**Kick-off: isocentric radiotherapy X-ray simulator with couch**

Radiotherapy clinics need to frame and mark treatment fields before a patient takes up accelerator time. We'll build a simulator that copies an accelerator's movements with a diagnostic X-ray tube. Plan for 40 a year. It's a middle-priced hospital product, so cost matters, but not ahead of accuracy.

**Beam**
- Source to isocentre: 800 to 1,000 mm, at every gantry angle.
- Fields from 40 to 400 mm square at 1,000 mm, shown by light and X-ray.
- At 1,000 mm, 500 mm free between isocentre and head.
- One full gantry turn within 75 s.
- Gantry, beam and couch axes meet within a 2 mm sphere.

**Image**
- Live picture, movable 150 mm each way, and 35 x 43 film cassettes to ISO 4090.
- Film 200 to 450 mm beyond the isocentre.

**Couch**
- Patient of 135 kg; head-end sag under 5 mm.
- Top from 800 mm high or lower up to the isocentre, full lift within 60 s.
- Travel 800 mm lengthwise and 170 mm to each side; a quarter turn each way about the isocentre.
- No metal within 1.1 m of the head end.
- The patient can be brought down without mains.

**Room**
- 5 x 5 m, ceiling 2.8 m; dry, and cleaned with disinfectant.
- Isocentre no higher than 1,400 mm.
- Floor cut no deeper than 150 mm.
- Mass up to 2,600 kg.
- 230 V single phase, 2.4 kW.
- The hospital's generator stands by the wall. Two 75 kV cables with federal plugs and a stator cable arrive through a floor trench under the machine's rear.

**Safety**
- IEC 60601-1 and IEC 60601-2-29. Contact with patient or staff must stop motion.

Processes and suppliers are open.

## Design

## Three axes that must meet

The 2 mm sphere rules the layout. Gantry and couch therefore stand on one welded frame, grouted into the floor, and the gantry and beam axes are adjusted to the turntable's. I put the isocentre at 1,250 mm.

The heavy load cases are:
- **Gantry unbalance.** I estimate 200 kg on each arm carriage. Balanced at mid-travel, the worst case is 200 × 9.81 × (0.200 + 0.235) = 850 N m.
- **Main bearing.** About 700 kg turns, centred 0.75 m in front of the bearings: 5.2 kN m.
- **Couch lift.** About 420 kg is raised, patient included.

| Choice | Taken | Rejected, and why |
|---|---|---|
| Gantry | Straight column, two independent carriages | Fixed C-arm: can't change the source distance by 200 mm |
| Main bearing | Two preloaded taper roller bearings | Slewing ring with play: 0.05 mm across a 250 mm race moves the beam 0.05 × 1,682 / 250 = 0.34 mm |
| Couch lift | Scissors | Telescopic column: about 330 mm is free at the lowest height, so two moving stages would overlap by only 30 mm for 600 mm of lift |
| Turntable drive | Chain from the stand's foot | Motor in the pit: gearbox 103 mm plus sprocket 30 mm, in 86 mm |

## Turning 700 kg without play

The bearings are 180 mm in bore and sit back to back, 190 mm apart, so with half the weight on each, the front one takes about 5.2 / 0.19 + 3.4 = 31 kN and the rear one 24 kN. Their housing is a cartridge, preloaded on the bench and bolted into stand plates that are bored in line after welding. The shaft has a 110 mm bore for the cables.

A 550 W brake motor drives through a 300:1 double worm and a 5:1 spur pair. That gives 3.5 × 1,500 × 0.34 (assumed efficiency) = 1,800 N m at 6°/s, twice the unbalance. At the gear's 200 mm pitch radius the tooth load is 9 kN. A bridge carries a second bearing beyond the pinion, so the reducer's shaft isn't left overhung. An absolute encoder runs on the main gear. The range of ±185° exceeds a turn, so a geared limit switch ends it instead of a hard stop.

## Two arms on one column

The column is a 10 mm folded channel closed by a 20 mm back. Each carriage runs on two size 30 rails. Tr28x5 screws drive them: a lead angle of 3.6° lies below the friction angle of about 5.7°, so an arm stays put, and a motor brake backs that up. The drives give 4.5 kN for the source and 3.2 kN for the receptor, against 2 kN of weight.

The source arm is a tapering box of 5 mm plate. Some 150 kg at its end makes 1.7 kN m and about 5 MPa at the root, and some 21 MPa beside the hatch, so stiffness sets its depth. The receptor pans 170 mm each way on size 20 rails.

## Framing the field

A lead diaphragm with a 93 mm window lies 206 mm under the focus: 93 / 0.206 = 450 mm at 1,000 mm. Four lead blades limit the beam and four tungsten wires mark the treatment field. Each has its own 5 W screw drive. The whole drum turns ±100° on a thin four-point bearing. A mirror and lamp show the same field in light.

## A couch that hangs over its turntable

The pedestal is cantilevered from the turntable on two 80 x 80 x 8 girders. With the patient sitting at the foot end, the moment beside the foot plate is about 4.4 kN m, or 4.4 × 10⁶ / 100,800 = 44 MPa.

At the lowest height the 860 mm scissor legs rise only 162 mm, and the screw must push 420 × 9.81 × 845 / 162 = 21 kN. The drive gives 30 kN. A ball screw runs backwards under load, so its motor has a brake.

The turntable's chain pulls 1,200 / 0.43 = 2.8 kN at rated torque. A magnetic tape on the ring reads the angle, so chain slack doesn't enter it.

The top has 4 mm carbon skins on foam. With the patient spread along it and 1,675 mm beyond the front guide blocks, the skins alone sag 0.583 × 1,675⁴ / (8 × 1.99 × 10¹¹) = 2.9 mm.

## Materials at 40 a year

This volume doesn't pay for casting patterns or press tools.

| Pieces | Material | Process, and what it asks |
|---|---|---|
| Frames, column, arms, scissors | S235 | Laser, bend, weld; the column's and couch's rail seats keep 1 to 1.5 mm to mill afterwards |
| Covers | DC01, mostly 1.5 mm | Laser, bend, coat; open bends |
| Main shaft | 42CrMo4 | Turned, seats ground |
| Main gear, drive and couch pinions, racks | C45 | Toothed, teeth induction-hardened |
| Collimator decks, tube saddles | Aluminium 6061-T6 | Laser, drilled in jigs |
| Scissor bushes | Phosphor bronze | Turned |
| Couch top | Carbon skins, foam, phenolic edges | Skins bought cut; bonded flat |
| Bellows | PVC-coated polyester | Heat-set in two halves that zip together |

Tube, intensifier, gear motors, bearings, rails, screws, chain and supplies are bought.

## Cables that follow 370° of turn

The high-voltage, motor and bus cables hang in one loose turn behind the main gear, with a sheet guard before the teeth. They pass the shaft. The arm motors' cables stay on the column, and the rest split into a loop for each carriage. Hatches in the column's back reach the clamps. Local boards on a CAN bus keep the number of cores down.

## Building and opening it

1. Level, anchor and grout the floor frame; bolt on base and stand.
2. Fit the bearing cartridge, then reducer, gear and guard.
3. Hoist the column; add carriages, arms and collimator.
4. Lay the couch harness in the open pit; fit ring, chain and couch.
5. Add the tube, connect, align, and close the covers; the couch top goes on last.

Stand shims, a shim behind each arm flange and oversize holes in the tube saddles bring the axes together. The floor disc lifts out while the couch stays.

## Check against the brief

| Target | Verdict |
|---|---|
| Source 800–1,000 mm | Met: 768–1,168; held to about 1,100 near the floor |
| Field 40–400 mm | Met with the drum square: wires mark 26–438. Turned 45°, fields over about 350 mm lose a corner to the anode's shadow. That stays open: before the tube is ordered, its 14° anode must become one of at least 16°, as 1,000 × tan 16° = 287 mm covers the 283 mm half diagonal |
| 500 mm free under head | Met: 576, to the guard ring |
| Turn in 75 s | Met: 60 s |
| 2 mm sphere | To be tested |
| Live picture ±150 mm; ISO 4090 film | Met: ±170; 35 x 43 holder |
| Film 200–450 mm | Met: 156–521 with the gantry turning |
| 135 kg, 5 mm sag | To be tested: skins 2.9 mm, rails and lift come on top |
| Top 800 mm to isocentre, 60 s | Met: 700–1,300, over the receptor from 780; 446 mm of screw at 10 mm/s = 45 s |
| Couch travels | Met: 900 mm, ±200 mm, ±95° |
| 1.1 m without metal | Missed over the rear 380 mm of the top's travel: fully back, the steel carriage comes within 720 mm. The top itself has 1,305 mm. Question to the buyer: must 1.1 m hold with the top drawn back? If so, the couch needs a new layout: with 380 mm more length, the skins alone would sag 0.583 × 2,055⁴ / (8 × 1.99 × 10¹¹) = 6.5 mm, and the top would hit the column when run fully forward |
| Lowering without mains | Missed if the receptor, or the head with the gantry upside down, stands in the way; otherwise 92 turns of a hand crank from 1,200 to 700 mm |
| Room 5 x 5 x 2.8 m | Met: 4.26 m swept, 2.54 m high |
| Isocentre, floor cut | Met: 1,250 mm; 110 mm plus a bed of grout |
| Disinfectant | Not shown: coatings, bellows and rubber edges must be tried with the hospital's agents |
| Generator's cables | Met: drawn from the trench to the tube; their 54 mm plugs pass the 110 mm shaft bore and the carriage's 76 mm hole |
| 2,600 kg | About 2,100 kg estimated; to be weighed |
| 230 V, 2.4 kW | To be tested: all branches at full current would draw 11 A, 2.5 kW, so the controller never runs the gantry and the couch lift together. By rated power each takes about 2.6 A, which leaves 8.4 A, 1.9 kW |
| IEC standards | To be tested |
| Contact stops motion | Missed in part: guard ring, touch edge and step edge do so, but column, source arm, tube housing, collimator drum, cross beam, boom and couch have no contact sensor. They need pressure-sensitive edges in the same stop loop, metal-free along the top's front 1.1 m |
| Middle price | Not costed |

These weak spots can't stay:
- The controller must keep moving parts apart in some positions. At the lowest couch height the receptor has to be fully out, and then clears the top by 6 mm; run fully forward, the slide under the top would still meet the cassette holder. The top's sag can use up those 6 mm, so over the receptor the controller stops the couch at 780 mm, where the rack under the slide clears the holder by 690 − 644 = 46 mm. The gantry may not turn with the receptor fully out, nor may the source go past about 1,100 mm near the floor. Paired position switches in the stop loop must prevent these collisions if the controller fails.
- The receptor lift has no hand crank. If it stops close under the patient, the top can't pass it: even drawn fully back, the top still overlaps the cassette holder, so the patient must be helped off at that height. Both arm lifts need a hand crank and a brake lever within reach from outside the column. With the gantry upright, though, the source's motor sits 2.29 m up, and the receptor's faces the stand, with less than 80 mm between that and the column's back.

The model below has none of these edges, switches, cranks and levers yet. Next:
1. Work out how far each edge must give while its axis stops, where the switches trip and how the cranks reach their motors; then draw and test all three. No release before that.
2. Get the buyer's answer on the 1.1 m before ordering any couch parts.

design.py (build123d, millimetres) builds the pieces and their assembly, and ends with product, the parts list, where each made piece names the folder of its shop programs. Its other words: bodies: what moves as one, the first standing still; joins: how the copies of a body hold; joints: a tree, each at 0 in the pose drawn; stops: copies that meet at the end of a range; loops: pins that close a linkage; couples: gears, screws, belts and cables; followers: pushed along until they touch; springs: their two ends; order: each copy with the way it comes from, and how far; show: about six seconds of the product at work; stands: false if it is held, hung or bolted down; mounted: what a wall, door or bench holds; slings: cloth or cord fast to two bodies; carries: the load of its use; yearly: how many are made in a year; spec: the ratings, loads, sizes and flows of such a product; drives: what moves each axis; tools: tool points with their payload; harnesses: wires and cables with their ends, holds and runs, cut to length; tolerances: datums, sizes and fits that matter, by piece. Part 1 of 8:

FILE: design.py
"""Isocentric radiotherapy X-ray simulator: stand, gantry with source and receptor arms, collimator, turntable and couch."""

import math
from collections import namedtuple
from contextlib import contextmanager

from build123d import *


X, Y, Z = Vector(1, 0, 0), Vector(0, 1, 0), Vector(0, 0, 1)
CUT, SIDES, MIDDLE = Mode.SUBTRACT, (1, -1), [(0, 0)]


def both(half):
    return (-half, half)


def grid(us, vs):
    return [(u, v) for u in us for v in vs]


def circle_of(count, diameter, start=0):
    turns = [math.radians(start + 360 * k / count) for k in range(count)]
    return [(diameter / 2 * math.cos(a), diameter / 2 * math.sin(a)) for a in turns]


def shifted(points, by):
    return [(u + by[0], v + by[1]) for u, v in points]


def beyond(travel, by):
    return [end + math.copysign(by, end) for end in travel]


def mirrored(half):
    """A whole outline from its right half."""
    return half + [(-p[0], *p[1:]) for p in half[::-1]]


# ---------------------------------------------------------------- Standard sizes
PITCH = {3: 0.5, 4: 0.7, 5: 0.8, 6: 1, 8: 1.25, 10: 1.5, 12: 1.75, 16: 2, 20: 2.5}  # ISO 261 coarse
CLEAR = {3: 3.4, 4: 4.5, 5: 5.5, 6: 6.6, 8: 9, 10: 11, 12: 13.5, 16: 17.5, 20: 22}  # ISO 273 medium
CAP_HEAD = {3: 5.5, 4: 7, 5: 8.5, 6: 10, 8: 13, 10: 16, 12: 18, 16: 24, 20: 30}  # ISO 4762
BUTTON_HEAD = {3: 5.7, 4: 7.6, 5: 9.5, 6: 10.5, 8: 14}  # ISO 7380
KEY_SIZE = {3: 2.5, 4: 3, 5: 4, 6: 5, 8: 6, 10: 8, 12: 10, 16: 14, 20: 17}
LOCK_NUT = {4: (7, 3.2), 6: (10, 5.2), 8: (13, 6.8), 16: (24, 14.8), 20: (30, 18)}  # ISO 7040: across flats, height of the hexagon
WASHER = {4: (4.3, 9, 0.8), 5: (5.3, 10, 1), 6: (6.4, 12, 1.6), 8: (8.4, 16, 1.6), 12: (13, 24, 2.5), 16: (17, 30, 3), 20: (21, 37, 3)}  # ISO 7089: bore, outside, thickness
KEY = {10: (3, 1.4), 12: (4, 1.8), 18: (6, 2.8), 28: (8, 3.3), 35: (10, 3.3)}  # DIN 6885: width, depth in the hub
SKIN = 1.5  # sheet of the covers
EDGE_BREAK = 0.3  # cut edges of sheets too large to tumble are dressed by hand before they are coated
TICK_WIDTH, TICK_DEPTH = 0.6, 0.3

Guide = namedtuple("Guide", "width height pitch screw seat block_width block_length top lift holes depth")
GUIDE_30 = Guide(28, 26, 80, 8, 15, 60, 97, 45, 6, grid(both(20), both(20)), 10)  # HGH30CA, ISO 12090
GUIDE_20 = Guide(20, 17.5, 60, 5, 9, 44, 77, 30, 4.6, grid(both(18), both(16)), 6)  # HGH20CA, ISO 12090
GUIDE_9 = Guide(9, 6.5, 20, 3, 3, 20, 29, 10, 2, grid(both(5), both(7.5)), 3.2)  # MGN9C
FACED, SEAT_SPARE, SEAT_R = 1, 4, 5  # seats are milled so deep after welding; a rail lies against one edge of its seat

# reach 0: hollow output; stub: for a hand crank; outboard: the bearing at the shaft's end
Worm = namedtuple("Worm", "centres half width circle screw shaft reach motor motor_length brake outlet stub screws spigot outboard", defaults=[0, 4, 0, None])
BEARING_6206, SPIGOT_T, SPIGOT_PLAY = (30, 62, 16), 4, 0.04
GANTRY_WORM = Worm(75, 86, 112, 115, 8, 35, 98, 110, 250, True, -Y, screws=8, spigot=95, outboard=BEARING_6206)
TURN_WORM = Worm(63, 72, 103, 95, 8, 28, 88, 80, 190, True, -Y)
LIFT_WORM = Worm(63, 72, 103, 95, 8, 18, 0, 100, 190, True, -Z, 12)
ARM_WORM = Worm(40, 50, 71, 75, 6, 18, 0, 60, 110, True, -Z)
STAGE_WORM = Worm(30, 40, 56, 65, 5, 10, 0, 54, 115, False, -Y)
BEAM_WORM = STAGE_WORM._replace(motor_length=125, brake=True)
COUCH_WORM = Worm(30, 40, 56, 65, 5, 12, 39, 54, 125, True, -Y)

Spindle = namedtuple("Spindle", "d lead nut nut_length flange flange_t circle screw lock tail tail_length collar screws", defaults=[4])
TR28 = Spindle(28, 5, 45, 46, 72, 12, 58, 6, 16, 20, 14, 44)  # DIN 103
TR16 = Spindle(16, 4, 28, 32, 48, 10, 38, 5, 8, 12, 8, 0)  # DIN 103
BALL40 = Spindle(40, 10, 63, 78, 93, 14, 78, 8, 16, 20, 14, 60)  # DIN 69051
BALL_NUT_FLATS, COLLAR_T = 70, 15
BEARING_6204, BEARING_6001 = (20, 47, 14), (12, 28, 8)
SEAT_GRIP, CUP_GRIP, JOURNAL_GRIP, DOWEL_GRIP = 0.02, 0.04, 0.01, 0.02  # ISO 286: N7 seats of small and large bearings, k5 journals, P7 dowel holes
MAGNET, MAGNET_GAP, REED_RANGE, SWITCH = (8, 42), 4, 8, (30, 12, 22)  # thread and length of the magnets that open the final switches; screwing one in or out sets the point
MAGNET_REACH = math.floor((SWITCH[0] + MAGNET[0]) / 2 + math.sqrt(REED_RANGE**2 - MAGNET_GAP**2))  # from the switch's middle to the magnet's when it opens
ARM_TRIP, LIFT_TRIP, TURN_TRIP = 3, 2, 1  # the final switches open so far past the end of travel, before the stops
CLAMP_T, CLAMP_SCREW, CLAMP_RISE = 3, 26, 25  # DIN 3016 cable clamps: band with its lining, screw from the bundle's middle, spacer

Gear = namedtuple("Gear", "module teeth width")
MAIN_GEAR, DRIVE_PINION, ENCODER_PINION = Gear(4, 100, 40), Gear(4, 20, 44), Gear(4, 20, 12)
HEAD_GEAR, HEAD_PINION, COUCH_PINION = Gear(1.5, 170, 10), Gear(1.5, 17, 10), Gear(2, 20, 20)
BACKLASH = 0.05  # of the module, off each wheel's tooth
CHAIN_PITCH, ROLLER_D, CHAIN_INSIDE, CHAIN_WIDTH, LINK_HEIGHT = 15.875, 10.16, 9.65, 13.3, 14.7  # ISO 606 10B-1
Sprocket = namedtuple("Sprocket", "teeth width")
RING_SPROCKET, DRIVE_SPROCKET = Sprocket(170, 9.1), Sprocket(17, 9.1)  # 10:1


def centres(a, b):
    return a.module * (a.teeth + b.teeth) / 2


def pitch_radius(wheel):
    return CHAIN_PITCH / 2 / math.sin(math.pi / wheel.teeth)


def face_holes(unit):
    return circle_of(unit.screws, unit.circle, 45)


# ---------------------------------------------------------------- Base and stand
# Heights count from the finished floor of the room. The machine stands on its base frame, PIT_DEPTH lower, and the floor is laid round that.
ISO = 1250  # height of the gantry axis
BASE_WIDTH, BASE_FRONT, BASE_BACK, BASE_TOP, BASE_SEAM, BASE_SKIRT = 960, 1030, 2110, 105, 1410, 85
BASE_Y, SOLE_T, SOLE_MARGIN, SEAM_GAP = (BASE_FRONT + BASE_BACK) / 2, 15, 6, 6
BASE_COVER_T = 3  # the base's covers are stood on
BASE_TUBE, BASE_BEAM_X, BASE_BEAM_LENGTH, BASE_TIES_Y, BASE_PAD_T = (100, 50, 6), 330, 1040, (1110, 1560), 23
SILL_TUBE, SILL_X, SILL_Y, RISER, RISER_T = (90, 90, 5), 400, (560, 2116), 70, 20  # base frame, grouted into the floor
BASE_BOLTS = grid(both(SILL_X), (-490, -70, 490))
TREAD_POSTS = grid((0, *both(230)), [1480])  # carry the rear cover in front of the stand
POST_D, FRONT_POSTS, REAR_POSTS = 22, grid(both(458), (1140, 1370)), grid(both(458), (1450, 2000)) + TREAD_POSTS
STEP_TRAVEL, STEP_GUIDE, STEP_EDGE, STEP_EDGE_END = 5, 10, 25, 1390  # the front cover floats on a safety edge: a foot on it stops all motion
STEP_FLANGE = BASE_TOP - SOLE_T - BASE_TUBE[1] - STEP_TRAVEL  # stiffens that cover's rear edge, and lands on the beams under a foot
STEP_NOTCH_WIDTH, STEP_NOTCH_TOP = 24, 20  # in the flange, for the safety edge's lead
WIDE_WASHER = (5.3, 15, 1.2)  # ISO 7093
STAND_WIDTH, STAND_BACK, STAND_TOP, STAND_CORNER = 880, 2075, 1478, 30
FRAME_T, FRAME_WIDTH, FRAME_FRONT, HOUSING_LENGTH = 15, 760, 1550, 250
HOUSING_Y = FRAME_FRONT + FRAME_T
FRAME_REAR = HOUSING_Y + HOUSING_LENGTH
FRAME_BACK = FRAME_REAR + FRAME_T
FOOT_Y, FOOT_LENGTH, FOOT_BOLTS = 1810, 530, grid([0], (-190, -60, 80, 190))
FOOT_HOLE, FOOT_JACKS, FOOT_SHIM = 21, grid([0], (-125, 135)), (50, 2)  # the stand is jacked, shimmed and slid until its axis meets the turntable's
WEB_X, WEB_T, UPRIGHT_X, UPRIGHT_TUBE, TIE_Z = 292, 10, 305, (40, 30, 4), 1450
COVER_LEVELS, DOOR_LEVELS, INLET_LEVELS, INLET_TOP = (220, 800, 1380), (300, 850, 1400), (130, 215), 240
COVER_SCREW_X, RETURN_SCREW_X, DOOR_SCREW_X, LID_SCREW_X = 100, UPRIGHT_X + 9, UPRIGHT_X - 9, 250
STAND_BUTTONS, STOP_AT, BUTTON_HOLE = [(1728, 1228), (1947, 1228)], (1947, 1228), 22.5  # IEC 60947 cut-out
LAMP_AT, LAMP_SCREWS = (-370, 1790), grid(both(16), both(60))
PANEL_Z, PANEL_SIZE, PANEL_T, PANEL_SCREWS = 590, (540, 640), 4, grid(both(255), both(300))
DROP_AT = (-110, 2000)  # over the floor trench

# ---------------------------------------------------------------- Main bearing (A1)
TAPER_BEARING, SEAL = (180, 250, 45), (200, 250, 15)  # ISO 355 32936, DIN 3760
HOUSING_D, HOUSING_SPIGOT, HOUSING_PLAY, HOUSING_BOLTS = 296, 260, 0.16, circle_of(12, 278, 15)  # both plates are bored in line after welding
SHAFT_BORE, SHAFT_PILOT, SHAFT_FLANGE, HUB_BOLTS = 110, 140, 240, circle_of(12, 180, 15)
NUT_THREAD, NUT_T, TAB_T, TAB_SLOT = 170, 26, 2.5, (18, 78.5)  # DIN 981 KM34 and DIN 5406 MB34; width and floor of the slot for its tab
GEAR_Y, GEAR_PILOT, GEAR_RECESS, GEAR_CIRCLE, GEAR_SINK = 1848, 156, 7, circle_of(16, 134, 11.25), 11
GEAR_DOWELS, GEAR_DOWEL_DEPTH, DOWEL_POSITION = GEAR_CIRCLE[2::4], 24, 0.01  # tight in the shaft, sliding in the gear; both patterns are jig-ground from their pilots
GEAR_BOLTS = [place for place in GEAR_CIRCLE if place not in GEAR_DOWELS]
GEAR_GUARD_Y, GEAR_GUARD_HOLE, GEAR_GUARD_POSTS = 1908, 126, grid(both(170), [165]) + grid(both(160), [-165])
PINION_PILLARS, PINION_PILLAR = grid(both(82), (-35, 25)), (36, GANTRY_WORM.reach - FRAME_T)  # they carry the bridge with the pinion's outboard bearing
SLEEVE_LENGTH = SEAL[2] + 3  # keeps the tab washer off the seal
REDUCER_AT, ENCODER_AT = (0, -centres(MAIN_GEAR, DRIVE_PINION)), (centres(MAIN_GEAR, ENCODER_PINION), 0)
ENCODER_SCREWS, ENCODER_REACH = circle_of(3, 48, 90), 30  # clamping flange and shaft of a 58 mm encoder
ENCODER_PLATE_T, ENCODER_PLATE_SCREWS = 4, grid([0], both(48))

# ---------------------------------------------------------------- Column and carriages (A2, A6)
COLUMN_FACE, COLUMN_WIDTH, COLUMN_DEPTH, COLUMN_HALF, COLUMN_T, COLUMN_BEND, BACK_T = 1225, 310, 225, 1093, 10, 12, 20
COLUMN_BACK = COLUMN_FACE + COLUMN_DEPTH + BACK_T
SLOT = mirrored([(33, 145, 8), (33, 200), (55, 200, 8), (55, 975, 8), (33, 975), (33, 1040, 8)])
RAIL_Y, COLUMN_RAIL = 105, 1080
RAIL_X = COLUMN_WIDTH / 2 - 1.5  # floor of the seats, milled after welding
SCREW_Y, BULKHEAD_Z, BULKHEAD_T, TAIL_Z, TAIL_T = 62, 985, 20, 150, 20
BULKHEAD_SCREWS_Y, TAIL_SCREWS_X = (45, 185), both(20)
CAP_SCREWS = grid(both(150), [60]) + grid(both(110), [235])
LINER_Z, LINER_T, LINER_SCREWS = (135, 980), 1, grid(both(80), (260, 930))
DIAL_D, DIAL_T, DIAL_SCREWS, HAND_HOLE = 240, 4, circle_of(4, 226, 45), 208
CARRIAGE_Y, CARRIAGE_T, CARRIAGE_Z, CHEEK_T, CHEEK_DEPTH = 1178, 25, (-310, 170), 15, 230
CARRIAGE_HALF = RAIL_X + GUIDE_30.top
SHIM_T = 1  # picked from 0.5 to 1.5 to suit the column's width
ARCH_HALF, ARCH_TOP, ARCH_R, SHROUD_FRONT, SHROUD_R = 130, -184, 60, 23, 20
BLOCKS_Z, CHEEK_SCREWS_Z, SHROUD_SCREWS = (-240, 100), (-280, -140, 0, 140), grid([212], (-280, 140))
APRON_SCREWS = grid(both(CARRIAGE_HALF + CHEEK_T / 2), (50, 200))
SOURCE_Z, RECEPTOR_Z = 1890, 520  # middles of the two arm flanges
SOURCE_TRAVEL, RECEPTOR_TRAVEL, ARM_OVERRUN = both(200), (-365, 105), 6  # outward; fully out, the receptor lets the couch down to its lowest
FLANGE, FLANGE_T, FLANGE_BOLTS = (240, 336), 25, grid(both(100), (-150, 0, 150))
FLANGE_DOWELS = [(100, 75), (-100, -75)]
NUT_BLOCK, NUT_Z, NUT_BOLTS = (84, 74, 56), 20, grid(both(32), both(15))
SPACER_T = COLUMN_FACE + SCREW_Y - NUT_BLOCK[1] / 2 - CARRIAGE_Y - CARRIAGE_T
CABLE_WAY, CABLE_WAY_D, CABLE_ARM_SCREWS = (22, -84), 76, grid(both(32), [0])  # a high-voltage plug passes beside the other cables
ARM_SWITCH_Y, ARM_MAGNET_X, LOOP_CLAMP_AT, COLUMN_EARTHS = 94, 53, (-120, 660), [(120, 60), (120, -60)]
ARM_MAGNETS = [grid([ARM_MAGNET_X], [abs(z - ISO) + NUT_Z + end for end in beyond(travel, MAGNET_REACH + ARM_TRIP)]) for z, travel in ((SOURCE_Z, SOURCE_TRAVEL), (RECEPTOR_Z, RECEPTOR_TRAVEL))]
LOOP_X, LOOP_Y, CABLE_BRIDGE_Z = 105, 1405, (-9, -4)  # legs of the cable loops in the column
LOOP_WINDOW, DRIVER_HOLE = ((-35, 95), (560, 760)), 13  # hand holes in the column's back reach the loops' clamps, whose screws are driven from behind
COLUMN_HATCH, COLUMN_HATCH_SCREWS = ((-50, 146), (535, 785)), grid((-35, 120), (545, 775))

# ---------------------------------------------------------------- Source arm, head and tube
HEAD_Z, HEAD_PLATE_D, HEAD_PLATE_T, TUBE_Z = 2048, 542, 10, 2250
TRACK_R, ANODE_ANGLE = 32, 14  # the focal spot lies on the anode's track, under the tube's axis
FOCUS_Z = TUBE_Z - TRACK_R
ARM_WIDTH, ARM_T, ARM_ROOT = 150, 5, CARRIAGE_Y - FLANGE_T
ARM_TOP = [(ARM_ROOT, 2), (975, 2), (365, 120), (205, 120)]  # y, and height over the head plate
ARM_BELLY = [(230, 0), (375, 0), (1020, -293), (ARM_ROOT, -293)]
ARM_NOSE = [(145, 50), (0, 40), (-110, 12), (-110, 0)]  # the sides run on as ribs of the head plate
BELLY_WAY = Vector(0, ARM_BELLY[2][0] - ARM_BELLY[1][0], ARM_BELLY[2][1]).normalized()
HATCH, HATCH_ALONG, HATCH_SCREWS, OUTLET_Y, OUTLET_D = (132, 190), 125, grid(both(56), both(80)), 295, 80
ARM_BONDS, TUBE_EARTH = [(290, 2095), (340, 2105)], (110, 77)  # earth studs inside the arm, and on the back of the tube's housing
HEAD_D, HEAD_HEIGHT, HEAD_FLAT = 430, 118, 185
HEAD_POSTS, HEAD_SEAM_X = grid(both(130), both(125)), -95  # hood and door draw off sideways under the tube
DISPLAY, DISPLAY_Z, DISPLAY_SCREWS = (160, 96), 57, grid(both(88), both(40))
TUBE_D, TUBE_LENGTH, HORN_X, HORN_D, HORN_END = 145, 480, 175, 56, 105
PORT_D, PORT_DROP, MASK_T, MASK_BORE, FILTER_T, PORT_SCREWS = 78, 88, 3, 34, 1.5, circle_of(4, 62)  # the mask leaves a round cone, 576 across at 1000
DIAPHRAGM_D, DIAPHRAGM_WINDOW, DIAPHRAGM_SCREWS = 146, 93, circle_of(4, 130)  # turns with the blades, and leaves 450 square at 1000
SADDLE_X, SADDLE_T, STRAP_R, LUG_Y, SADDLE_FOOT_Y = 58, 20, 80, 87, 122
TUBE_COLLAR, SADDLE_HOLE = (152, 6), 11  # the saddles slide on their screws until the focus is on the collimator's axis
HEAD_RING, HEAD_RING_T = (150, 196, 250), 22  # bore, race, outside under the teeth
HEAD_BORE, HEAD_SEAT = 120, HEAD_RING[1] + 4  # the seat is faced after welding
RING_INNER_BOLTS, RING_DOWELS, RING_OUTER_BOLTS = circle_of(6, 172), circle_of(2, 172, 90), circle_of(6, 222, 30)
HEAD_MOTOR_AT, HEAD_MOTOR_SCREWS = (0, -centres(HEAD_GEAR, HEAD_PINION)), grid(both(28), both(14))
MIRROR_Z, MIRROR_SCREWS = 62, grid(both(22), [-88])
FIELD_LAMP, FIELD_LAMP_SCREWS, LAMP_FOOT_SCREWS, LAMP_BRACKET_T, LAMP_SHIFT = (36, 45), grid(both(11), [0]), grid(both(15), [18]), 2, 5
FIELD_LAMP_Y = FOCUS_Z - HEAD_Z - MIRROR_Z + FIELD_LAMP[1]  # its back; the LED in its face is as far from the mirror as the focus is

# ---------------------------------------------------------------- Collimator (A3, A4, A5)
DRUM_BORE, BAND_HEIGHT, BAND_T, DRUM_BOTTOM, DRUM_TOP = HEAD_PLATE_D + 0.8, 32, 2, 1833, 2014
TOP_DECK_Z, TOP_DECK_T, FLOOR_T, RIM_SCREWS = HEAD_Z - HEAD_PLATE_T - HEAD_RING_T - 4, 8, 8, 6
DECK_D, DECK_T, DECK_WINDOW, BLADE_DECK_Z, WIRE_DECK_Z = 520, 6, 176, 1965, 1880  # middles of the decks
PILLARS, PILLAR_D = grid(both(170), both(170)), 16
LEAF_RAIL, LEAF_RAIL_X, LEAF_RAIL_Y, LEAF_SCREW_Y, LEAF_SCREW_Z, LEAF_MOTOR_X = 115, 62, 118, 142, 14, -8
SLIDER_OFFSET, SLIDER_TOP, LEAF_SCREWS = 24, 22, [(-5, -7.5), (5, 7.5)]
LEAF_FOOT_SCREWS, LEAF_MOTOR_SCREWS = grid([12], both(8)), grid(both(8.5), [0])
BLADE_OPEN, BLADE_TRAVEL, WIRE_OPEN, WIRE_TRAVEL, WIRE_HALF = 35, (0.2, 72), 37, (4, 80), 92
SLEEVE_HOLE, SLEEVE_SLOT = 1.6, 3  # a field wire hooks into a hole, is drawn taut along a slot, and both its sleeves are set in epoxy
DECK_WAYS = grid(both(110), [-190])  # wire holes
WINDOW, CROSSHAIR, CROSSHAIR_T, CROSSHAIR_SCREWS = 200, 240, 3, grid(both(110), both(110))
CROSS_WIRE, SCALE_WIRE = (0.6, 95), (1, 9)  # from and to, off the axis and off a cross wire
SCALE_STEP = 50 * (FOCUS_Z - DRUM_BOTTOM + CROSSHAIR_T) / 1000  # 50 at 1000 from the focus
HEAD_TURN, HEAD_STOP_CIRCLE = 100, 526
HEAD_STOPS, HEAD_DOG = [circle_of(1, HEAD_STOP_CIRCLE, end - 90)[0] for end in both(HEAD_TURN + 3)], circle_of(1, HEAD_STOP_CIRCLE, -90)
GUARD_D, GUARD_ROD, GUARD_DROP = 520, 8, 35
GUARD_POSTS = circle_of(6, GUARD_D, 45)
GUARD_TRAVEL, GUARD_STEM, GUARD_HOLE, GUARD_CONE = 10, 6, 10.2, (10, 15, 8.5)  # a push from below lifts the ring, one from the side rides its cones up their seats
Spring = namedtuple("Spring", "outer wire coils free fitted")
GUARD_SPRING = Spring(14, 0.9, 6, 34, 26)  # 3.4 N each
GUARD_BUFFER, GUARD_COLLAR = (8, 13, 6), 1  # inside each spring: once the switches have opened, the buffers let the ring give 10 more to the side
GUARD_SWITCHES, GUARD_SWITCH_SCREWS, GUARD_SWITCH_T = GUARD_POSTS[2::3], grid([-11], both(14)), 16
RANGER_AT, RANGER_SCREWS = (-160, 132), grid(both(18), [0])

# ---------------------------------------------------------------- Receptor (A7, A8)
BEAM_Z, BEAM_HALF, BEAM_HEIGHT, BEAM_DEPTH, BEAM_T, BEAM_R, BEAM_END_T = 468, 385, 376, 123, 12, 20, 10
BEAM_BOLTS = grid(both(100), (-98, 52))  # the lower four of the flange's six
BEAM_SLOT, BEAM_SLOT_Z, BEAM_RAIL, BEAM_RAILS_Z, BEAM_SCREW_Y, BEAM_BRACKET_X = (704, 28), 119, 520, (-65, 85), -75, 275
BEAM_END_SCREWS_Z, BEAM_COVER_SCREWS_Y, BRACKET_T, BRACKET_SCREWS = both(130), (-30, -85), 15, both(26)
SCALE, SCALE_Y = (460, 44), -80
GUARD_SCREW, BEAM_SWITCHES = (-111.5, 0), grid(both(258), [-105])
SHIFT = 30
YOKE_WIDTH, YOKE_HALF, YOKE_T, YOKE_REACH, YOKE_BLOCKS = 170, 130, 8, 205, both(45)
YOKE_SCREWS, SMALL_BLOCK, SMALL_BLOCK_SCREWS = grid(both(62), (-128, -160)), (80, 50, 40), both(32)
BOOM_Y, BOOM_WIDTH, BOOM_HEIGHT, BOOM_LENGTH, BOOM_T, HOOD_LENGTH = 1025, 170, 188, 613, 6, 215
BOOM_Z = BEAM_Z - YOKE_HALF + YOKE_T
YOKE_Y = ARM_ROOT - BEAM_T - GUIDE_20.top
HOOD_SCREWS, BOOM_LID_SCREWS = grid((-30, -185), (40, 160)), grid((-250, -580), [BOOM_HEIGHT - 12])
GROMMET_AT, GROMMET_HOLE = (-58, 65), 12
RAM_TUBE, RAM_Y, RAM_RAIL, RAM_RAIL_X, RAM_RAIL_Y, RAM_BLOCKS = (50, 60, 4), (160, 750), 520, 50, -345, both(45)
RAM_FOOT_Y, RAM_FOOT_LENGTH, RAM_FOOT_T, RAM_END_T, RAM_MOTOR_Y = 680, 150, 10, 12, -62
RAM_AXIS = BOOM_T + GUIDE_20.top + RAM_FOOT_T + RAM_TUBE[1] / 2
RAM_BOLTS = grid(both(42), (-10, 58))
II_D, II_RIM, II_Z, CAMERA_D, CAMERA_Z = 280, 335, (385, 610), 125, 270
RAM_TRAVEL, RAM_STOP = 170, (50, 12, 38)  # a block stops the ram's foot in front, the motor's bracket its nut behind
CASSETTE, CASSETTE_Z, CASSETTE_POSTS = (385, 461, 16), 710, grid(both(100), both(118))  # slot for an ISO 4090 cassette 35 x 43 (383.5 x 459.5 x 15), open toward -X
TRAY_T, TRAY_BAR, GRID_T, TRAY_BAR_SCREWS, TOUCH_EDGE = 4, 20, 3, grid((-180, 0, 180), [0]), (20, 12, 5)  # the edge's width, height and overhang
HOLDER = ((-CASSETTE[0] / 2, CASSETTE[0] / 2 + TRAY_BAR), both(CASSETTE[1] / 2 + TRAY_BAR))
SIDE_BARS, END_BAR = grid([TRAY_BAR / 2], both((CASSETTE[1] + TRAY_BAR) / 2)), ((CASSETTE[0] + TRAY_BAR) / 2, 0)
HOLDER_SCREWS = [screw for bar in SIDE_BARS for screw in shifted(TRAY_BAR_SCREWS, bar)] + shifted([p[::-1] for p in TRAY_BAR_SCREWS], END_BAR)
CATCH_T, CATCH_Y, CATCH_SCREWS = 0.8, -165, grid([-98], both(11))
GRID_SLOT, GRID_WINDOW, THUMB_Z = (6, GRID_T + 0.4), (350, 430), 12  # the film grid slides in rebates of the side bars, and is drawn out for fluoroscopy

# ---------------------------------------------------------------- Turntable (B1)
PIT_COVER, RIM_D, DISC_D, DISC_T, DISC_GAP = 1470, 1290, 1180, 6, 3
RIM_POST_D, RIM_POSTS, DISC_SCREWS = 30, circle_of(12, 1240, 15), circle_of(6, 660)
TURN_RING, TURN_RING_T, SPIDER_T = (590, 680, 780), 50, 40
TURN_INNER_BOLTS, TURN_OUTER_BOLTS = circle_of(12, 630, 15), circle_of(12, 730, 15)
PIT_DECK_Z, PIT_DECK_T, PIT_WALL_T, PIT_WALL_ARC = -SPIDER_T - TURN_RING_T, 20, 3, 147
PIT_DEPTH, PIT_BORE, PIT_SLOT, PIT_SLOT_ANGLE, DUCT_Y = PIT_DECK_T - PIT_DECK_Z, 560, 36, 120, (650, 1040)
TURN_DRIVE_Y, CHAIN_Z, MOTOR_PLATE_T, MOTOR_PLATE_BOLTS = 1723, -58, 10, grid(both(94), (5, 60))
CHAIN_TAKE_UP, DRAW_LUG, DRAW_LUG_Y, ANCHOR_LUG_Y, DRAW_Z = (-4, 18), (40, 15), 104, 144, 17  # slots and draw screw of the chain's tensioner
TURN_TRAVEL, TURN_STOP, TURN_STOP_R, TURN_OVERRUN = both(95), (60, 20, 40), 525, 9  # the stops' middles stand so many degrees past the dog's last place
PICK_UP_ANGLE, SWITCH_R, SWITCH_Z, SWITCH_FOOT_SCREWS = 105, 450, -20, grid([14], both(15))  # final switch and reading head
TAPE, TAPE_Z, READER_SCREWS = (1.5, 10), 8, grid([10], both(22))
DUCT_T, ANCHOR_HOLE, REAR_TIE_Y = 10, 18, 2090
DECK_ANCHORS, DECK_JACKS, TIE_ANCHORS, TIE_JACKS = circle_of(6, 1120, 15), circle_of(6, 1120, 45), grid(both(315), [0]), grid(both(285), [0])  # levelled, anchored with M16 and grouted
GLIDES_Y, GLIDE, GLIDE_SCREWS, DUCT_SCREWS = (900, 1300), (540, 40, 25), grid(both(80), [0]), grid(both(SILL_X), (700, 980))
PAD_Y, PAD, PAD_T, PAD_BOLTS, PAD_WAY = -462, (380, 176), 25, grid(both(165), (-60, 0, 60)), (44, 130)
PAD_DOWELS, DISC_NOTCH, DISC_SEAM = [(165, 30), (-165, -30)], (PAD[0] / 2 + 3, PAD_Y + PAD[1] / 2 + 3), 1  # the disc is notched round the couch's foot, and comes off without it
HUB_BRIDGE, HUB_TIES_Y, HUB_SLOT = (30, 5), (-50, -340), 64  # carries the couch's cables under the disc

# ---------------------------------------------------------------- Couch lift (B2)
COUCH_WIDTH, COUCH_FRONT, COUCH_BACK, PLINTH_Z, PLINTH_T, BAND_Z, LIFT_T = 630, -570, -1755, (28, 175), 3, (508, 577), 5
COUCH_Y, COUCH_LENGTH = (COUCH_FRONT + COUCH_BACK) / 2, COUCH_FRONT - COUCH_BACK
PLEATS, CRESTS, CREASE, CLOTH_T, CUFF = 12, (-5, 26), 2, 1, 15
GIRDER_TUBE, GIRDER_X, GIRDER_Y = (80, 80, 8), 90, (-1730, -380)
GIRDER_TOP = DISC_T + PAD_T + GIRDER_TUBE[1]
LEG_LENGTH, LEG_WIDTH, LEG_T, LEG_TIE_AT, PIVOT_Y, PIVOT_Z = 860, 70, 20, 250, -650, (195, 490)
PIN_D, PIN_SEAT, PIN_THREAD, BUSH_D, BUSH_FLANGE, LUG_T = 35, 30, 20, 40, 2, 20  # the pins' spigots take the bending, their threads only hold them in
PIVOT_SHIM = 1.5  # picked from 0.5 to 2.5 to suit the welded frames' widths
LEG_GAP, INNER_FACE = PIVOT_SHIM + BUSH_FLANGE, GIRDER_X + GIRDER_TUBE[0] / 2 + LUG_T
OUTER_FACE = INNER_FACE + LEG_GAP + LEG_T
RISE, COUCH_HEIGHTS = PIVOT_Z[1] - PIVOT_Z[0], (700, 1300)


def spread(rise):
    return math.sqrt(LEG_LENGTH**2 - rise**2)


SLIDER_Y = PIVOT_Y - spread(RISE)
LIFT_RAIL, LIFT_RAIL_Y, LIFT_BLOCKS, SHOE_T, SHOE_BOLTS, BAR_T = 630, -1272, both(50), 12, grid(both(52), [0]), 50
WALL_Y, WALL_T, THRUST, THRUST_SCREWS, STEADY_Y = -1610, 20, (25, 75, 28), circle_of(4, 58), -950  # ZKLF 2575
THRUST_NUT, WALL_BORE, THRUST_RECESS = (38, 9), 44, THRUST[1] + 2  # KMK 5 clamps and preloads the inner ring inside the wall
REST_SCREWS = grid(both(55), [-49])  # the shoe meets their heads just under the lowest height
GUSSET, GUSSET_T, GUSSET_X = (110, 74), 12, 84
RUNNER, RUNNER_X = (120, 15, 1120), 125
RUNNER_Z = BAND_Z[1] - LIFT_T - RUNNER[1]
TONGUE_SCREWS = grid(both(GIRDER_X), (-410, -540))
LIFT_MAGNET, LIFT_SWITCH_Z, CRANK_AT, CRANK_Z = (35, 40), 95, (-285, -830), 22
GIRDER_EARTH_Y, FRAME_EARTHS, TABLE_EARTH = -740, [(-285, -930), (-205, -812)], (-100, -1050)

# ---------------------------------------------------------------- Couch stages and top (B3, B4)
CROSS_BAR, CROSS_BARS_Y, CROSS_RAIL, CROSS_BLOCKS, CROSS_RACK_Y = (30, 40, 624), (-780, -1480), 600, both(55), -1290
RACK, RACK_PITCH_LINE, CROSS_RACK, LONG_RACK = 20, 8, 478, 960
CROSS_RACK_SCREWS, LONG_RACK_SCREWS = grid((-200, 0, 200), [-3]), grid((-440, -220, 0, 220, 440), [-3])
TABLE_TOP, TABLE_NOSE, TABLE_STEP, TABLE_NOTCH, LIP_Z, NOTCH_Z, SKIRT_Z = 762, -535, -722, -1540, 716, 644, 582
CROSS_LEVEL = BAND_Z[1] + CROSS_BAR[1] - FACED
TABLE_Z, TABLE_T, LEDGE_X = CROSS_LEVEL + GUIDE_20.top, 8, 210
BEARER_TUBE, BEARER_X, NOSE_T, RIB_T, RIBS_Y = (80, 80, 6), 170, 3, 8, (-735, -1700)
TABLE_FLOOR = TABLE_Z + TABLE_T
BEARER_TOP = TABLE_FLOOR + BEARER_TUBE[1]
BEARER_Y = (COUCH_BACK + SKIN, TABLE_NOSE - NOSE_T)
LONG_RAIL, LONG_RAIL_X, LONG_RAIL_Y, SLIDE_Y, SLIDE_BLOCKS, SLIDE_T = 1210, 180, -1148, -1100, both(110), 20
LONG_DRIVE_Y = SLIDE_Y - 8 * math.pi * COUCH_PINION.module
BRIDGE_HEIGHT, BRIDGE_T, BRIDGE_SCREWS = 68, 4, grid(both(106), both(28))
SIDE_SCREWS_Y, END_SCREWS_X, WELL_SCREW_X, LEDGE_SCREW_X = (-800, -1250, -1660), both(260), 147, 262
WELL_SCREWS = grid(both(WELL_SCREW_X), (-600, -1150, -1700))
INDEX_Y, INDEX, RELEASE_AT, COUCH_STOP_AT = -1165, (76, 14), (30, 695), (-1000, 705)
STAGE_SIDE_Z, LIP_T = (6, 34), 2  # ISO 13854: 25 clear for fingers
BAND_SCREW, OIL_HOLE = 37, (-1510, 50)  # the screw in the middle of the frame's band, from its top; the hole over the rear rail's end
KEYPAD, KEYPAD_AT, KEYPAD_SCREWS = (180, 84, 20), (-840, 696), grid(both(78), both(30))
TOP_WIDTH, TOP_LENGTH, TOP_T, TOP_Y, TOP_SKIN, TOP_EDGE = 470, 2270, 50, -450, 4, 25
TOP_Z = BEARER_TOP - FACED + GUIDE_20.top + SLIDE_T
LIFT_TRAVEL = [height - TOP_Z - TOP_T for height in COUCH_HEIGHTS]
STROKE = [round(spread(RISE) - spread(RISE + lift), 3) for lift in LIFT_TRAVEL]
LIFT_SWITCHES_Y = [round(SLIDER_Y + LIFT_MAGNET[1] + end) for end in beyond(STROKE, MAGNET_REACH + LIFT_TRIP)]
TOP_BOLTS_Y, TOP_BOLT_X, TOP_BLOCK = [SLIDE_Y + y for y in (-430, *SLIDE_BLOCKS, 430)], 130, 60
HEAD_REST, HEAD_REST_AT = (140, 130, 85), (-60, 500)
CROSS_TRAVEL, LONG_TRAVEL, OVERRUN = both(200), (-500, 400), 3  # the sensors trip at the ends of the travel, the stops stand beyond
CROSS_STOP, LONG_STOP, STOP_PAD, DOG_SCREWS = (60, 20, 44), (50, 15, 22), (15, 14, 6), both(15)  # length, thickness, height
CROSS_STOP_Y, CROSS_SWITCH_Y, LONG_SWITCH_X = -1400, -1080, -58
CROSS_STOPS = beyond(CROSS_TRAVEL, OVERRUN + STOP_PAD[2] + CROSS_STOP[0])
LONG_STOPS = beyond(LONG_TRAVEL, OVERRUN + STOP_PAD[2] + LONG_STOP[0])
CROSS_TARGETS = beyond(CROSS_TRAVEL, 2 + CROSS_STOP[0] / 2)
SLIDE_TARGETS = grid([LONG_SWITCH_X], [LONG_DRIVE_Y - SLIDE_Y - end for end in beyond(LONG_TRAVEL, 14)])

# ---------------------------------------------------------------- Electrics
BOARD_T, STANDOFF, SWITCH_SCREWS = 1.6, 6, grid(both(19), [0])
CONTROL_BOARD, CONTROL_BOARD_HOLES, CONTROL_BOARD_AT = (170, 110), grid((-80, 0, 80), both(50)), (140, -100)
STAGE_BOARD, STAGE_BOARD_HOLES = (120, 84), grid(both(55), both(37))
HEAD_BOARD_AT, BEAM_BOARD_AT, TABLE_BOARD_AT = (-145, -15), (-322, 118), (0, 280)
LEAF_BOARD, LEAF_BOARD_HOLES, LEAF_BOARD_AT = (140, 66), grid(both(65), both(28)), (0, -205)
HEAD_WAY, DECK_WAY, LIFT_WAY, TABLE_WAY = ((-168, -146), (55, 110)), ((-134, -82), (188, 218)), ((230, 260), (215, 285)), ((-102, -45), (148, 178))
Unit = namedtuple("Unit", "width height depth places")
GANTRY_AMPLIFIER, COUCH_AMPLIFIER = Unit(110, 168, 130, [(-70, 190)]), Unit(84, 168, 130, [(-190, 190)])
SUPPLY, BREAKER, CONTACTOR = Unit(125, 190, 64, [(140, 170)]), Unit(36, 80, 70, [(-20, -130)]), Unit(45, 70, 75, [(-85, -130), (-145, -130)])
TERMINALS = Unit(64, 50, 45, [(-220, -130)])
SAFETY_RELAY, BATTERY = Unit(23, 96, 115, [(240, 98)]), Unit(55, 100, 95, [(237, 228)])
PANEL_UNITS = (GANTRY_AMPLIFIER, COUCH_AMPLIFIER, SUPPLY, BREAKER, CONTACTOR, TERMINALS, SAFETY_RELAY, BATTERY)
PANEL_WAYS, PANEL_WAY_D, GLAND_AT = [(-130, 10), (195, 20)], 40, (120, 170)
CABLE_RAIL, CABLE_RAILS_Z = (24, 40, 4), (330, 880, 1110)  # the upper two keep the gantry's cable loop off the door
EARTH_STUDS = {"mains": (25, -170), "terminals": (-220, -245), "left cover": (-180, -272), "right cover": (180, -272), "door": (220, -215),
               "gantry": (-40, -272), "couch": (-130, -272), "inlet": (130, -272)}
COVER_BOND_AT, DOOR_BOND_AT, INLET_BOND_AT = (1990, 315), (250, 420), (210, 170)


def unit_screws(unit):
    return [(0, v) for v in both(unit.height / 2 + 7)]


# ================================================================ Features
# Each adds to, or cuts from, the part being built. A sketch across X is drawn in (y, z), across Y in (x, z), across Z in (x, y).
def across(axis, level):
    plane = Plane.YZ if axis.X else Plane.XZ if axis.Y else Plane.XY
    return plane.offset(-level if axis.Y else level)


def outline(corners):
    """A polygon; a third number rounds that corner."""
    with BuildSketch() as shape:
        Polygon(*[c[:2] for c in corners][:: 1 if sum(a[0] * b[1] - a[1] * b[0] for a, b in zip(corners, [*corners[1:], corners[0]])) > 0 else -1], align=None)
        for u, v, radius in (c for c in corners if len(c) == 3):
            fillet(shape.vertices().sort_by_distance((u, v, 0))[0], radius)
    return shape.sketch


def pad(axis, span, sketch, mode=Mode.ADD):
    extrude(across(axis, min(span)) * sketch, amount=abs(span[1] - span[0]), dir=axis, mode=mode)


def prism(axis, span, corners, mode=Mode.ADD):
    pad(axis, span, outline(corners), mode)


def slab(axis, span, us, vs, radius=0, mode=Mode.ADD):
    corners = [(us[0], vs[0]), (us[1], vs[0]), (us[1], vs[1]), (us[0], vs[1])]
    prism(axis, span, [(*c, radius) for c in corners] if radius else corners, mode)


def rod(axis, span, diameter, places=MIDDLE, mode=Mode.ADD):
    with BuildSketch() as rounds:
        with Locations(*places):
            Circle(diameter / 2)
    pad(axis, span, rounds.sketch, mode)


def holes(axis, span, diameter, places=MIDDLE):
    rod(axis, span, diameter, places, CUT)


def counterbores(axis, span, screw, places, depth):
    """Holes for cap screws whose heads sink in at the first end of the span."""
    holes(axis, span, CLEAR[screw], places)
    holes(axis, (span[0], span[0] + math.copysign(depth, span[1] - span[0])), CAP_HEAD[screw] + 1, places)


def countersinks(axis, span, screw, places):
    """Holes for ISO 10642 screws whose heads sink in at the first end of the span."""
    face = across(axis, span[0])
    for place in places:
        with Locations(Plane(face.from_local_coords(place), z_dir=axis * (span[0] - span[1]))):
            CounterSinkHole(CLEAR[screw] / 2, 1.12 * screw, abs(span[1] - span[0]), 90)


def hexagon(span, flats, mode=Mode.ADD):
    prism(Z, span, circle_of(6, flats / math.cos(math.radians(30))), mode)


def turned(profile, mode=Mode.ADD, place=Location()):
    """A revolve about Z from (diameter, z) corners."""
    section = place * (Plane.XZ * outline([(p[0] / 2, *p[1:]) for p in profile]))
    revolve(section, Axis.Z.located(place), mode=mode)


def sleeve(bore, outside, span, edge=0.5):
    """A ring or round bar along Z with chamfered ends."""
    low, high = span
    inside = [(bore + 2 * edge, high), (bore, high - edge), (bore, low + edge), (bore + 2 * edge, low)] if bore else [(0, high), (0, low)]
    turned([(outside - 2 * edge, low), (outside, low + edge), (outside, high - edge), (outside - 2 * edge, high), *inside])


def seat(diameter, top, depth):
    """A bore down from the face z = top, with its lead-in."""
    turned([(0, top), (diameter + 1, top), (diameter, top - 0.5), (diameter, top - depth), (0, top - depth)], CUT)


def break_edges(edges, size):
    """Size 0 leaves the piece as it comes off the laser."""
    if size:
        chamfer(edges, size)


def cut_edges(face):
    """The outline and the openings of a face, but not its screw holes."""
    return [edge for edge in face.edges() if not edge.is_closed or edge.radius > CLEAR[20]]


def sheet_faces(part, thickness):
    """Both sides of a flat or bent sheet: the faces that are wider than it is thick."""
    return part.faces().filter_by(lambda face: 2 * face.area > thickness * face.outer_wire().length)


def sheet_edges(part, thickness):
    """The cut edges of a sheet; where a bend begins, two of its faces share the edge."""
    edges = [edge for face in sheet_faces(part, thickness) for edge in cut_edges(face)]
    return [edge for edge in edges if edges.count(edge) == 1]


def box_tube(axis, span, tube):
    width, height, wall = tube
    slab(axis, span, both(width / 2), both(height / 2), 1.5 * wall)
    slab(axis, span, both(width / 2 - wall), both(height / 2 - wall), 0.5 * wall, CUT)


def directions(path):
    """At each corner of a path, the way that it comes and the way that it goes on."""
    ways = [(Vector(*b) - Vector(*a)).normalized() for a, b in zip(path, path[1:])]
    return list(zip([ways[0], *ways], [*ways, ways[-1]]))


def offset_path(path, by):
    """The path that runs so far to its left."""
    return [tuple(Vector(*point) + Z.cross(before + after) * (by / (1 + before.dot(after))))[:2] for point, (before, after) in zip(path, directions(path))]


def folded(axis, span, path, thickness, radius):
    """Bent sheet: one face follows the path, the metal lies to its left, and radius is that inside the bends."""
    near, far = [], []
    for point, other, (before, after) in zip(path, offset_path(path, thickness), directions(path)):
        turn = before.cross(after).Z
        radii = [(), ()] if abs(turn) < 1e-9 else [(radius + thickness,), (radius,)][:: 1 if turn > 0 else -1]
        near.append((*point, *radii[0]))
        far.append((*other, *radii[1]))
    prism(axis, span, near + far[::-1])


def tray(width, length, height, thickness, ends=SIDES):
    """A sheet on z = 0 with both long sides and the given ends folded up; the corners are relieved and close to 0.3."""
    x, y, bend, short = width / 2, length / 2, 2 * thickness + 0.5, thickness + 0.3
    reach = lambda back: [end * (y - back * (end in ends)) for end in (-1, 1)]
    folded(Y, reach(bend), [(-x, height), (-x, 0), (x, 0), (x, height)], thickness, thickness)
    for side in SIDES:
        slab(X, (side * x, side * (x - thickness)), reach(short), (bend, height))
    for end in ends:
        folded(X, both(x - bend), [(0, 0), (end * y, 0), (end * y, height)][::end], thickness, thickness)
        slab(Y, (end * y, end * (y - thickness)), both(x - short), (bend, height))


def tray_edges(part, thickness):
    """The cut edges of a tray's four walls: along the rim, and on the outside down the corners and notches."""
    walls = [face for face in sheet_faces(part, thickness).filter_by(GeomType.PLANE) if abs(face.normal_at().Z) < 0.01]
    outside = lambda wall: wall.normal_at().dot(wall.center()) > 0
    return [edge for wall in walls for edge in cut_edges(wall) if edge.center().Z > 3 * thickness and (outside(wall) or abs(edge.tangent_at().Z) < 0.01)]


def teeth(gear, span, phase=0):
    """A spur wheel with 20 degree involute teeth, one of them phase pitches past +X."""
    pitch_r, pressure = gear.module * gear.teeth / 2, math.radians(20)
    base, root, tip = pitch_r * math.cos(pressure), pitch_r - 1.25 * gear.module, pitch_r + gear.module
    involute = lambda angle: math.tan(angle) - angle
    half = lambda r: (math.pi / 2 - BACKLASH) / gear.teeth + involute(pressure) - involute(math.acos(min(base / r, 1)))
    step, blend, edges = 2 * math.pi / gear.teeth, (0.38 if base > root else 0.25) * gear.module, []
    start = base if base > root else root + blend
    for k in range(gear.teeth):
        spot = lambda r, side, wider=0, turn=0: Vector(r, 0).rotate(Axis.Z, math.degrees((k + phase + turn) * step + side * (half(r) + wider / r)))
        for side in SIDES:
            edges.append(Edge.make_three_point_arc(*(spot(r, side) for r in (start, (start + tip) / 2, tip))))
            foot = min(start - root, 1.4 * blend)
            edges.append(Edge.make_three_point_arc(spot(root + foot, side), spot(root + foot / 3.5, side, blend / 3), spot(root, side, blend)))
            if base > root + foot + 0.001:
                edges.append(Edge.make_line(spot(root + foot, side), spot(start, side)))
        edges += [Edge.make_line(spot(tip, -1), spot(tip, 1)), Edge.make_line(spot(root, 1, blend), spot(root, -1, blend, 1))]
    pad(Z, span, Face(Wire(edges)))


def sprocket(wheel, level):
    """A chain wheel from that level up, with a roller's seat toward -Y."""
    flank, radius = math.radians(20), ROLLER_D / 2 + 0.1
    apex = radius / math.sin(flank)
    half = (apex + 8) * math.tan(flank)
    with BuildSketch() as shape:
        Circle(pitch_radius(wheel) + 4)
        with PolarLocations(pitch_radius(wheel), wheel.teeth, -90):
            add(outline([(8, half), (-apex, 0, radius), (8, -half)]), mode=CUT)
    pad(Z, (level, level + wheel.width), shape.sketch)


def keyway(bore, span):
    width, depth = KEY[bore]
    slab(Z, span, (0, bore / 2 + depth), both(width / 2), mode=CUT)


def fitted_key(shaft, span):
    width, depth = KEY[shaft]
    slab(Z, span, (0, shaft / 2 + depth - 0.2), both(width / 2))


def engrave(top, lines):
    """Scale ticks in the face z = top."""
    with BuildSketch() as ticks:
        for a, b in lines:
            with Locations(((a[0] + b[0]) / 2, (a[1] + b[1]) / 2)):
                Rectangle(math.dist(a, b), TICK_WIDTH, rotation=math.degrees(math.atan2(b[1] - a[1], b[0] - a[0])))
    pad(Z, (top - TICK_DEPTH, top), ticks.sketch, CUT)


def rim_places(diameter, level):
    """Screw places round a rim, each with its z pointing outward."""
    return [Plane((u, v, level), z_dir=(u, v, 0)).location for u, v in circle_of(RIM_SCREWS, diameter)]


def rim_holes(diameter, level, size, depth):
    with Locations(*rim_places(diameter, level)):
        Cylinder(size / 2, 2 * depth, mode=CUT)


def rail_holes(guide, length):
    count = int((length - 15) // guide.pitch) + 1
    return [(k - (count - 1) / 2) * guide.pitch for k in range(count)]


def rail_screws(guide, length, middle=0):
    return [middle + u for u in rail_holes(guide, length)]


def rail_seat(guide, middle, length, at_y):
    """Across and along a seat for a rail that runs along Y."""
    return (middle - guide.width / 2, middle + guide.width / 2 + SEAT_SPARE), [at_y + v for v in both(length / 2 + SEAT_R)]


def block_holes(guide, alongs, acrosses, turn=False):
    """The screws of guide blocks whose rails run along u, or along v if turned."""
    places = [(a + u, c + v) for a in alongs for c in acrosses for u, v in guide.holes]
    return [p[::-1] for p in places] if turn else places

# ================================================================ Base and stand
def make_base_plate(edge=EDGE_BREAK):
    with BuildPart() as plate:
        with BuildSketch():
            RectangleRounded(BASE_WIDTH + 2 * SOLE_MARGIN, BASE_BACK - BASE_FRONT + 2 * SOLE_MARGIN, 12)
            with Locations((DROP_AT[0], DROP_AT[1] - BASE_Y)):
                RectangleRounded(310, 130, 30, mode=CUT)  # cables to the pit
            with Locations((0, TURN_DRIVE_Y - BASE_Y)):
                RectangleRounded(120, 130, 20, mode=CUT)  # turntable drive
            with Locations(*BASE_BOLTS):
                Circle(CLEAR[20] / 2, mode=CUT)
        extrude(amount=SOLE_T)
        break_edges(sheet_edges(plate, SOLE_T), edge)
        holes(Z, (0, SOLE_T), 10, shifted(MOTOR_PLATE_BOLTS, (0, TURN_DRIVE_Y - BASE_Y)))
    return plate.part


def make_base_beam():
    with BuildPart() as beam:
        box_tube(Y, both(BASE_BEAM_LENGTH / 2), BASE_TUBE)
    return beam.part


def make_base_tie():
    with BuildPart() as tie:
        box_tube(X, both(BASE_BEAM_X - BASE_TUBE[0] / 2), BASE_TUBE)
    return tie.part


def make_base_pad():
    with BuildPart() as plate:
        with BuildSketch():
            RectangleRounded(68, FOOT_LENGTH - 20, 8)
        extrude(amount=BASE_PAD_T)
        holes(Z, (0, BASE_PAD_T), 16, FOOT_BOLTS)
    return plate.part


def make_cover_post():
    height = BASE_TOP - BASE_COVER_T - SOLE_T
    with BuildPart() as post:
        sleeve(0, POST_D, (0, height))
        holes(Z, (height - 14, height), 5)
    return post.part


def make_step_post():
    height, shoulder = BASE_TOP - SOLE_T, BASE_TOP - SOLE_T - BASE_COVER_T - STEP_TRAVEL
    with BuildPart() as post:
        sleeve(0, POST_D, (0, shoulder))
        sleeve(0, STEP_GUIDE, (shoulder - 1, height), 0.3)
        holes(Z, (height - 14, height), 5)
    return post.part


def base_cover_y(end):
    """Front and back of the base cover at that end."""
    return sorted((BASE_SEAM + end * SEAM_GAP / 2, BASE_BACK if end > 0 else BASE_FRONT))


def make_base_front_cover(edge=EDGE_BREAK):
    front, back = base_cover_y(-1)
    with BuildPart() as cover:
        tray(BASE_WIDTH, back - front, BASE_SKIRT, BASE_COVER_T)
        rear = ((back - front) / 2 - BASE_COVER_T, (back - front) / 2)
        slab(Y, rear, both(BASE_WIDTH / 2), (STEP_FLANGE, BASE_SKIRT), mode=CUT)
        slab(Y, rear, [v - BASE_BEAM_X for v in both(STEP_NOTCH_WIDTH / 2)], (STEP_NOTCH_TOP, BASE_SKIRT), 8, CUT)
        holes(Z, (0, BASE_COVER_T), STEP_GUIDE + 1, shifted(FRONT_POSTS, (0, -(front + back) / 2)))
        break_edges(tray_edges(cover, BASE_COVER_T), edge)
    return cover.part


def make_base_rear_cover(edge=EDGE_BREAK):
    front, back = base_cover_y(1)
    middle = (front + back) / 2
    with BuildPart() as cover:
        tray(BASE_WIDTH, back - front, BASE_SKIRT, BASE_COVER_T, ends=[1])
        slab(Z, (0, BASE_COVER_T), both(FRAME_WIDTH / 2 + 4), [FOOT_Y - middle + v for v in both(FOOT_LENGTH / 2 + 1)], 3, CUT)
        holes(Z, (0, BASE_COVER_T), CLEAR[5], shifted(REAR_POSTS, (0, -middle)))
        break_edges(tray_edges(cover, BASE_COVER_T), edge)
    return cover.part


def make_base_riser():
    with BuildPart() as riser:
        with BuildSketch():
            RectangleRounded(RISER, RISER, 6)
        extrude(amount=-RISER_T)
        holes(Z, (-RISER_T, 0), 20)
    return riser.part


def make_stand_foot():
    with BuildPart() as foot:
        with BuildSketch():
            RectangleRounded(BASE_TUBE[0], FOOT_LENGTH, 4)
            with Locations(*FOOT_BOLTS):
                Circle(FOOT_HOLE / 2, mode=CUT)
        extrude(amount=FRAME_T)
        holes(Z, (0, FRAME_T), 12, FOOT_JACKS)
    return foot.part


def stand_plate(window, bore):
    """What both plates of the stand share; the origin is on the gantry axis."""
    top = STAND_TOP - ISO
    slab(Z, (0, FRAME_T), both(FRAME_WIDTH / 2), (BASE_TOP - ISO, top))
    slab(Z, (0, FRAME_T), both(230), window, 40, CUT)
    holes(Z, (0, FRAME_T), bore)
    holes(Y, (top - 14, top), 5, grid(both(LID_SCREW_X), [FRAME_T / 2]))


def make_stand_front_plate():
    with BuildPart() as plate:
        stand_plate((-980, -500), HOUSING_D)
        holes(Z, (0, FRAME_T), 5, grid(both(COVER_SCREW_X), [z - ISO for z in COVER_LEVELS[:2]]))
    return plate.part


def make_stand_rear_plate():
    through, ear = (0, FRAME_T), STAND_WIDTH / 2 - SKIN
    with BuildPart() as plate:
        stand_plate([PANEL_Z - ISO + v for v in both(285)], HOUSING_SPIGOT)
        holes(Z, through, CLEAR[8], HOUSING_BOLTS)
        for side, level in grid(SIDES, COVER_LEVELS[::2]):
            slab(Z, through, (side * FRAME_WIDTH / 2, side * ear), [level - ISO + v for v in both(20)])
            holes(X, (side * ear, side * (ear - 14)), 5, [(level - ISO, FRAME_T / 2)])
        holes(Z, through, GANTRY_WORM.spigot, [REDUCER_AT])
        holes(Z, through, 12, shifted(PINION_PILLARS, REDUCER_AT))
        holes(Z, through, CLEAR[8], shifted(face_holes(GANTRY_WORM), REDUCER_AT))
        holes(Z, through, 62, [ENCODER_AT])
        holes(Z, through, 5, shifted(ENCODER_PLATE_SCREWS, ENCODER_AT))
        holes(Z, through, 6, GEAR_GUARD_POSTS)
        holes(Z, through, 6, shifted(PANEL_SCREWS, (0, PANEL_Z - ISO)))
        holes(Z, through, CLEAR[6], [(x + u, PANEL_Z - ISO + z + v) for unit in (SAFETY_RELAY, BATTERY) for x, z in unit.places for u, v in unit_screws(unit)])  # for screw tips
    return plate.part


def make_stand_web():
    height = STAND_TOP - BASE_TOP - 40
    with BuildPart() as web:
        with BuildSketch():
            Rectangle(HOUSING_LENGTH, height, align=(Align.CENTER, Align.MIN))
            with Locations((0, 350), (0, 850)):
                RectangleRounded(190, 330, 30, mode=CUT)
        extrude(amount=WEB_T / 2, both=True)
    return web.part


def make_stand_upright():
    with BuildPart() as upright:
        box_tube(Z, (0, STAND_TOP - BASE_TOP), UPRIGHT_TUBE)
        holes(Y, (0, UPRIGHT_TUBE[1]), 4, grid(both(RETURN_SCREW_X - UPRIGHT_X), [z - BASE_TOP for z in INLET_LEVELS + DOOR_LEVELS]))
    return upright.part


def make_stand_tie():
    with BuildPart() as tie:
        box_tube(Y, (0, STAND_BACK - UPRIGHT_TUBE[1] - FRAME_BACK), UPRIGHT_TUBE)
    return tie.part


def stand_cover(side, buttons):
    """Half of the stand's jacket; the origin is on the floor under the front plate's face."""
    x, back = STAND_WIDTH / 2, STAND_BACK - FRAME_FRONT + SKIN
    path = [(side * 0.5, -SKIN), (side * x, -SKIN), (side * x, back), (side * (UPRIGHT_X + 0.5), back)]
    folded(Z, (BASE_TOP + 1, STAND_TOP), path[::side], SKIN, STAND_CORNER - SKIN)
    holes(Y, (-SKIN, 0), HOUSING_D + 4, [(0, ISO)])
    holes(Y, (-SKIN, 0), CLEAR[5], grid([side * COVER_SCREW_X], COVER_LEVELS[:2]))
    holes(Y, (back - SKIN, back), CLEAR[4], grid([side * RETURN_SCREW_X], DOOR_LEVELS))
    holes(X, both(x), CLEAR[5], grid([FRAME_REAR + FRAME_T / 2 - FRAME_FRONT], COVER_LEVELS[::2]))
    holes(X, both(x), BUTTON_HOLE, shifted(buttons, (-FRAME_FRONT, 0)))


def make_stand_left_cover(edge=EDGE_BREAK):
    with BuildPart() as cover:
        stand_cover(-1, STAND_BUTTONS)
        break_edges(sheet_edges(cover, SKIN), edge)
    return cover.part


def make_stand_right_cover(edge=EDGE_BREAK):
    with BuildPart() as cover:
        stand_cover(1, [STOP_AT])  # stop button
        break_edges(sheet_edges(cover, SKIN), edge)
    return cover.part


STAND_LID_SCREWS = grid(both(LID_SCREW_X), (FRAME_T / 2, FRAME_REAR + FRAME_T / 2 - FRAME_FRONT))


def make_stand_lid(edge=EDGE_BREAK):
    lamp = (LAMP_AT[0], LAMP_AT[1] - FRAME_FRONT)
    with BuildPart() as lid:
        slab(Z, (0, 2), both(STAND_WIDTH / 2), (-SKIN, STAND_BACK - FRAME_FRONT + SKIN), STAND_CORNER)
        holes(Z, (0, 2), CLEAR[5], STAND_LID_SCREWS)
        holes(Z, (0, 2), CLEAR[4], shifted(LAMP_SCREWS, lamp))
        holes(Z, (0, 2), 22, shifted([(0, 85)], lamp))
        break_edges(sheet_edges(lid, 2), edge)
    return lid.part


def make_stand_door(edge=EDGE_BREAK):
    with BuildPart() as door:
        with BuildSketch():
            Rectangle(2 * UPRIGHT_X - 1, STAND_TOP - INLET_TOP, align=(Align.CENTER, Align.MIN))
            with Locations((0, 160), (0, 1060)):
                with GridLocations(130, 18, 3, 7):
                    SlotOverall(110, 6, mode=CUT)
            with Locations(*grid(both(DOOR_SCREW_X), [z - INLET_TOP for z in DOOR_LEVELS])):
                Circle(CLEAR[4] / 2, mode=CUT)
        extrude(amount=SKIN)
        break_edges(sheet_edges(door, SKIN), edge)
    return door.part
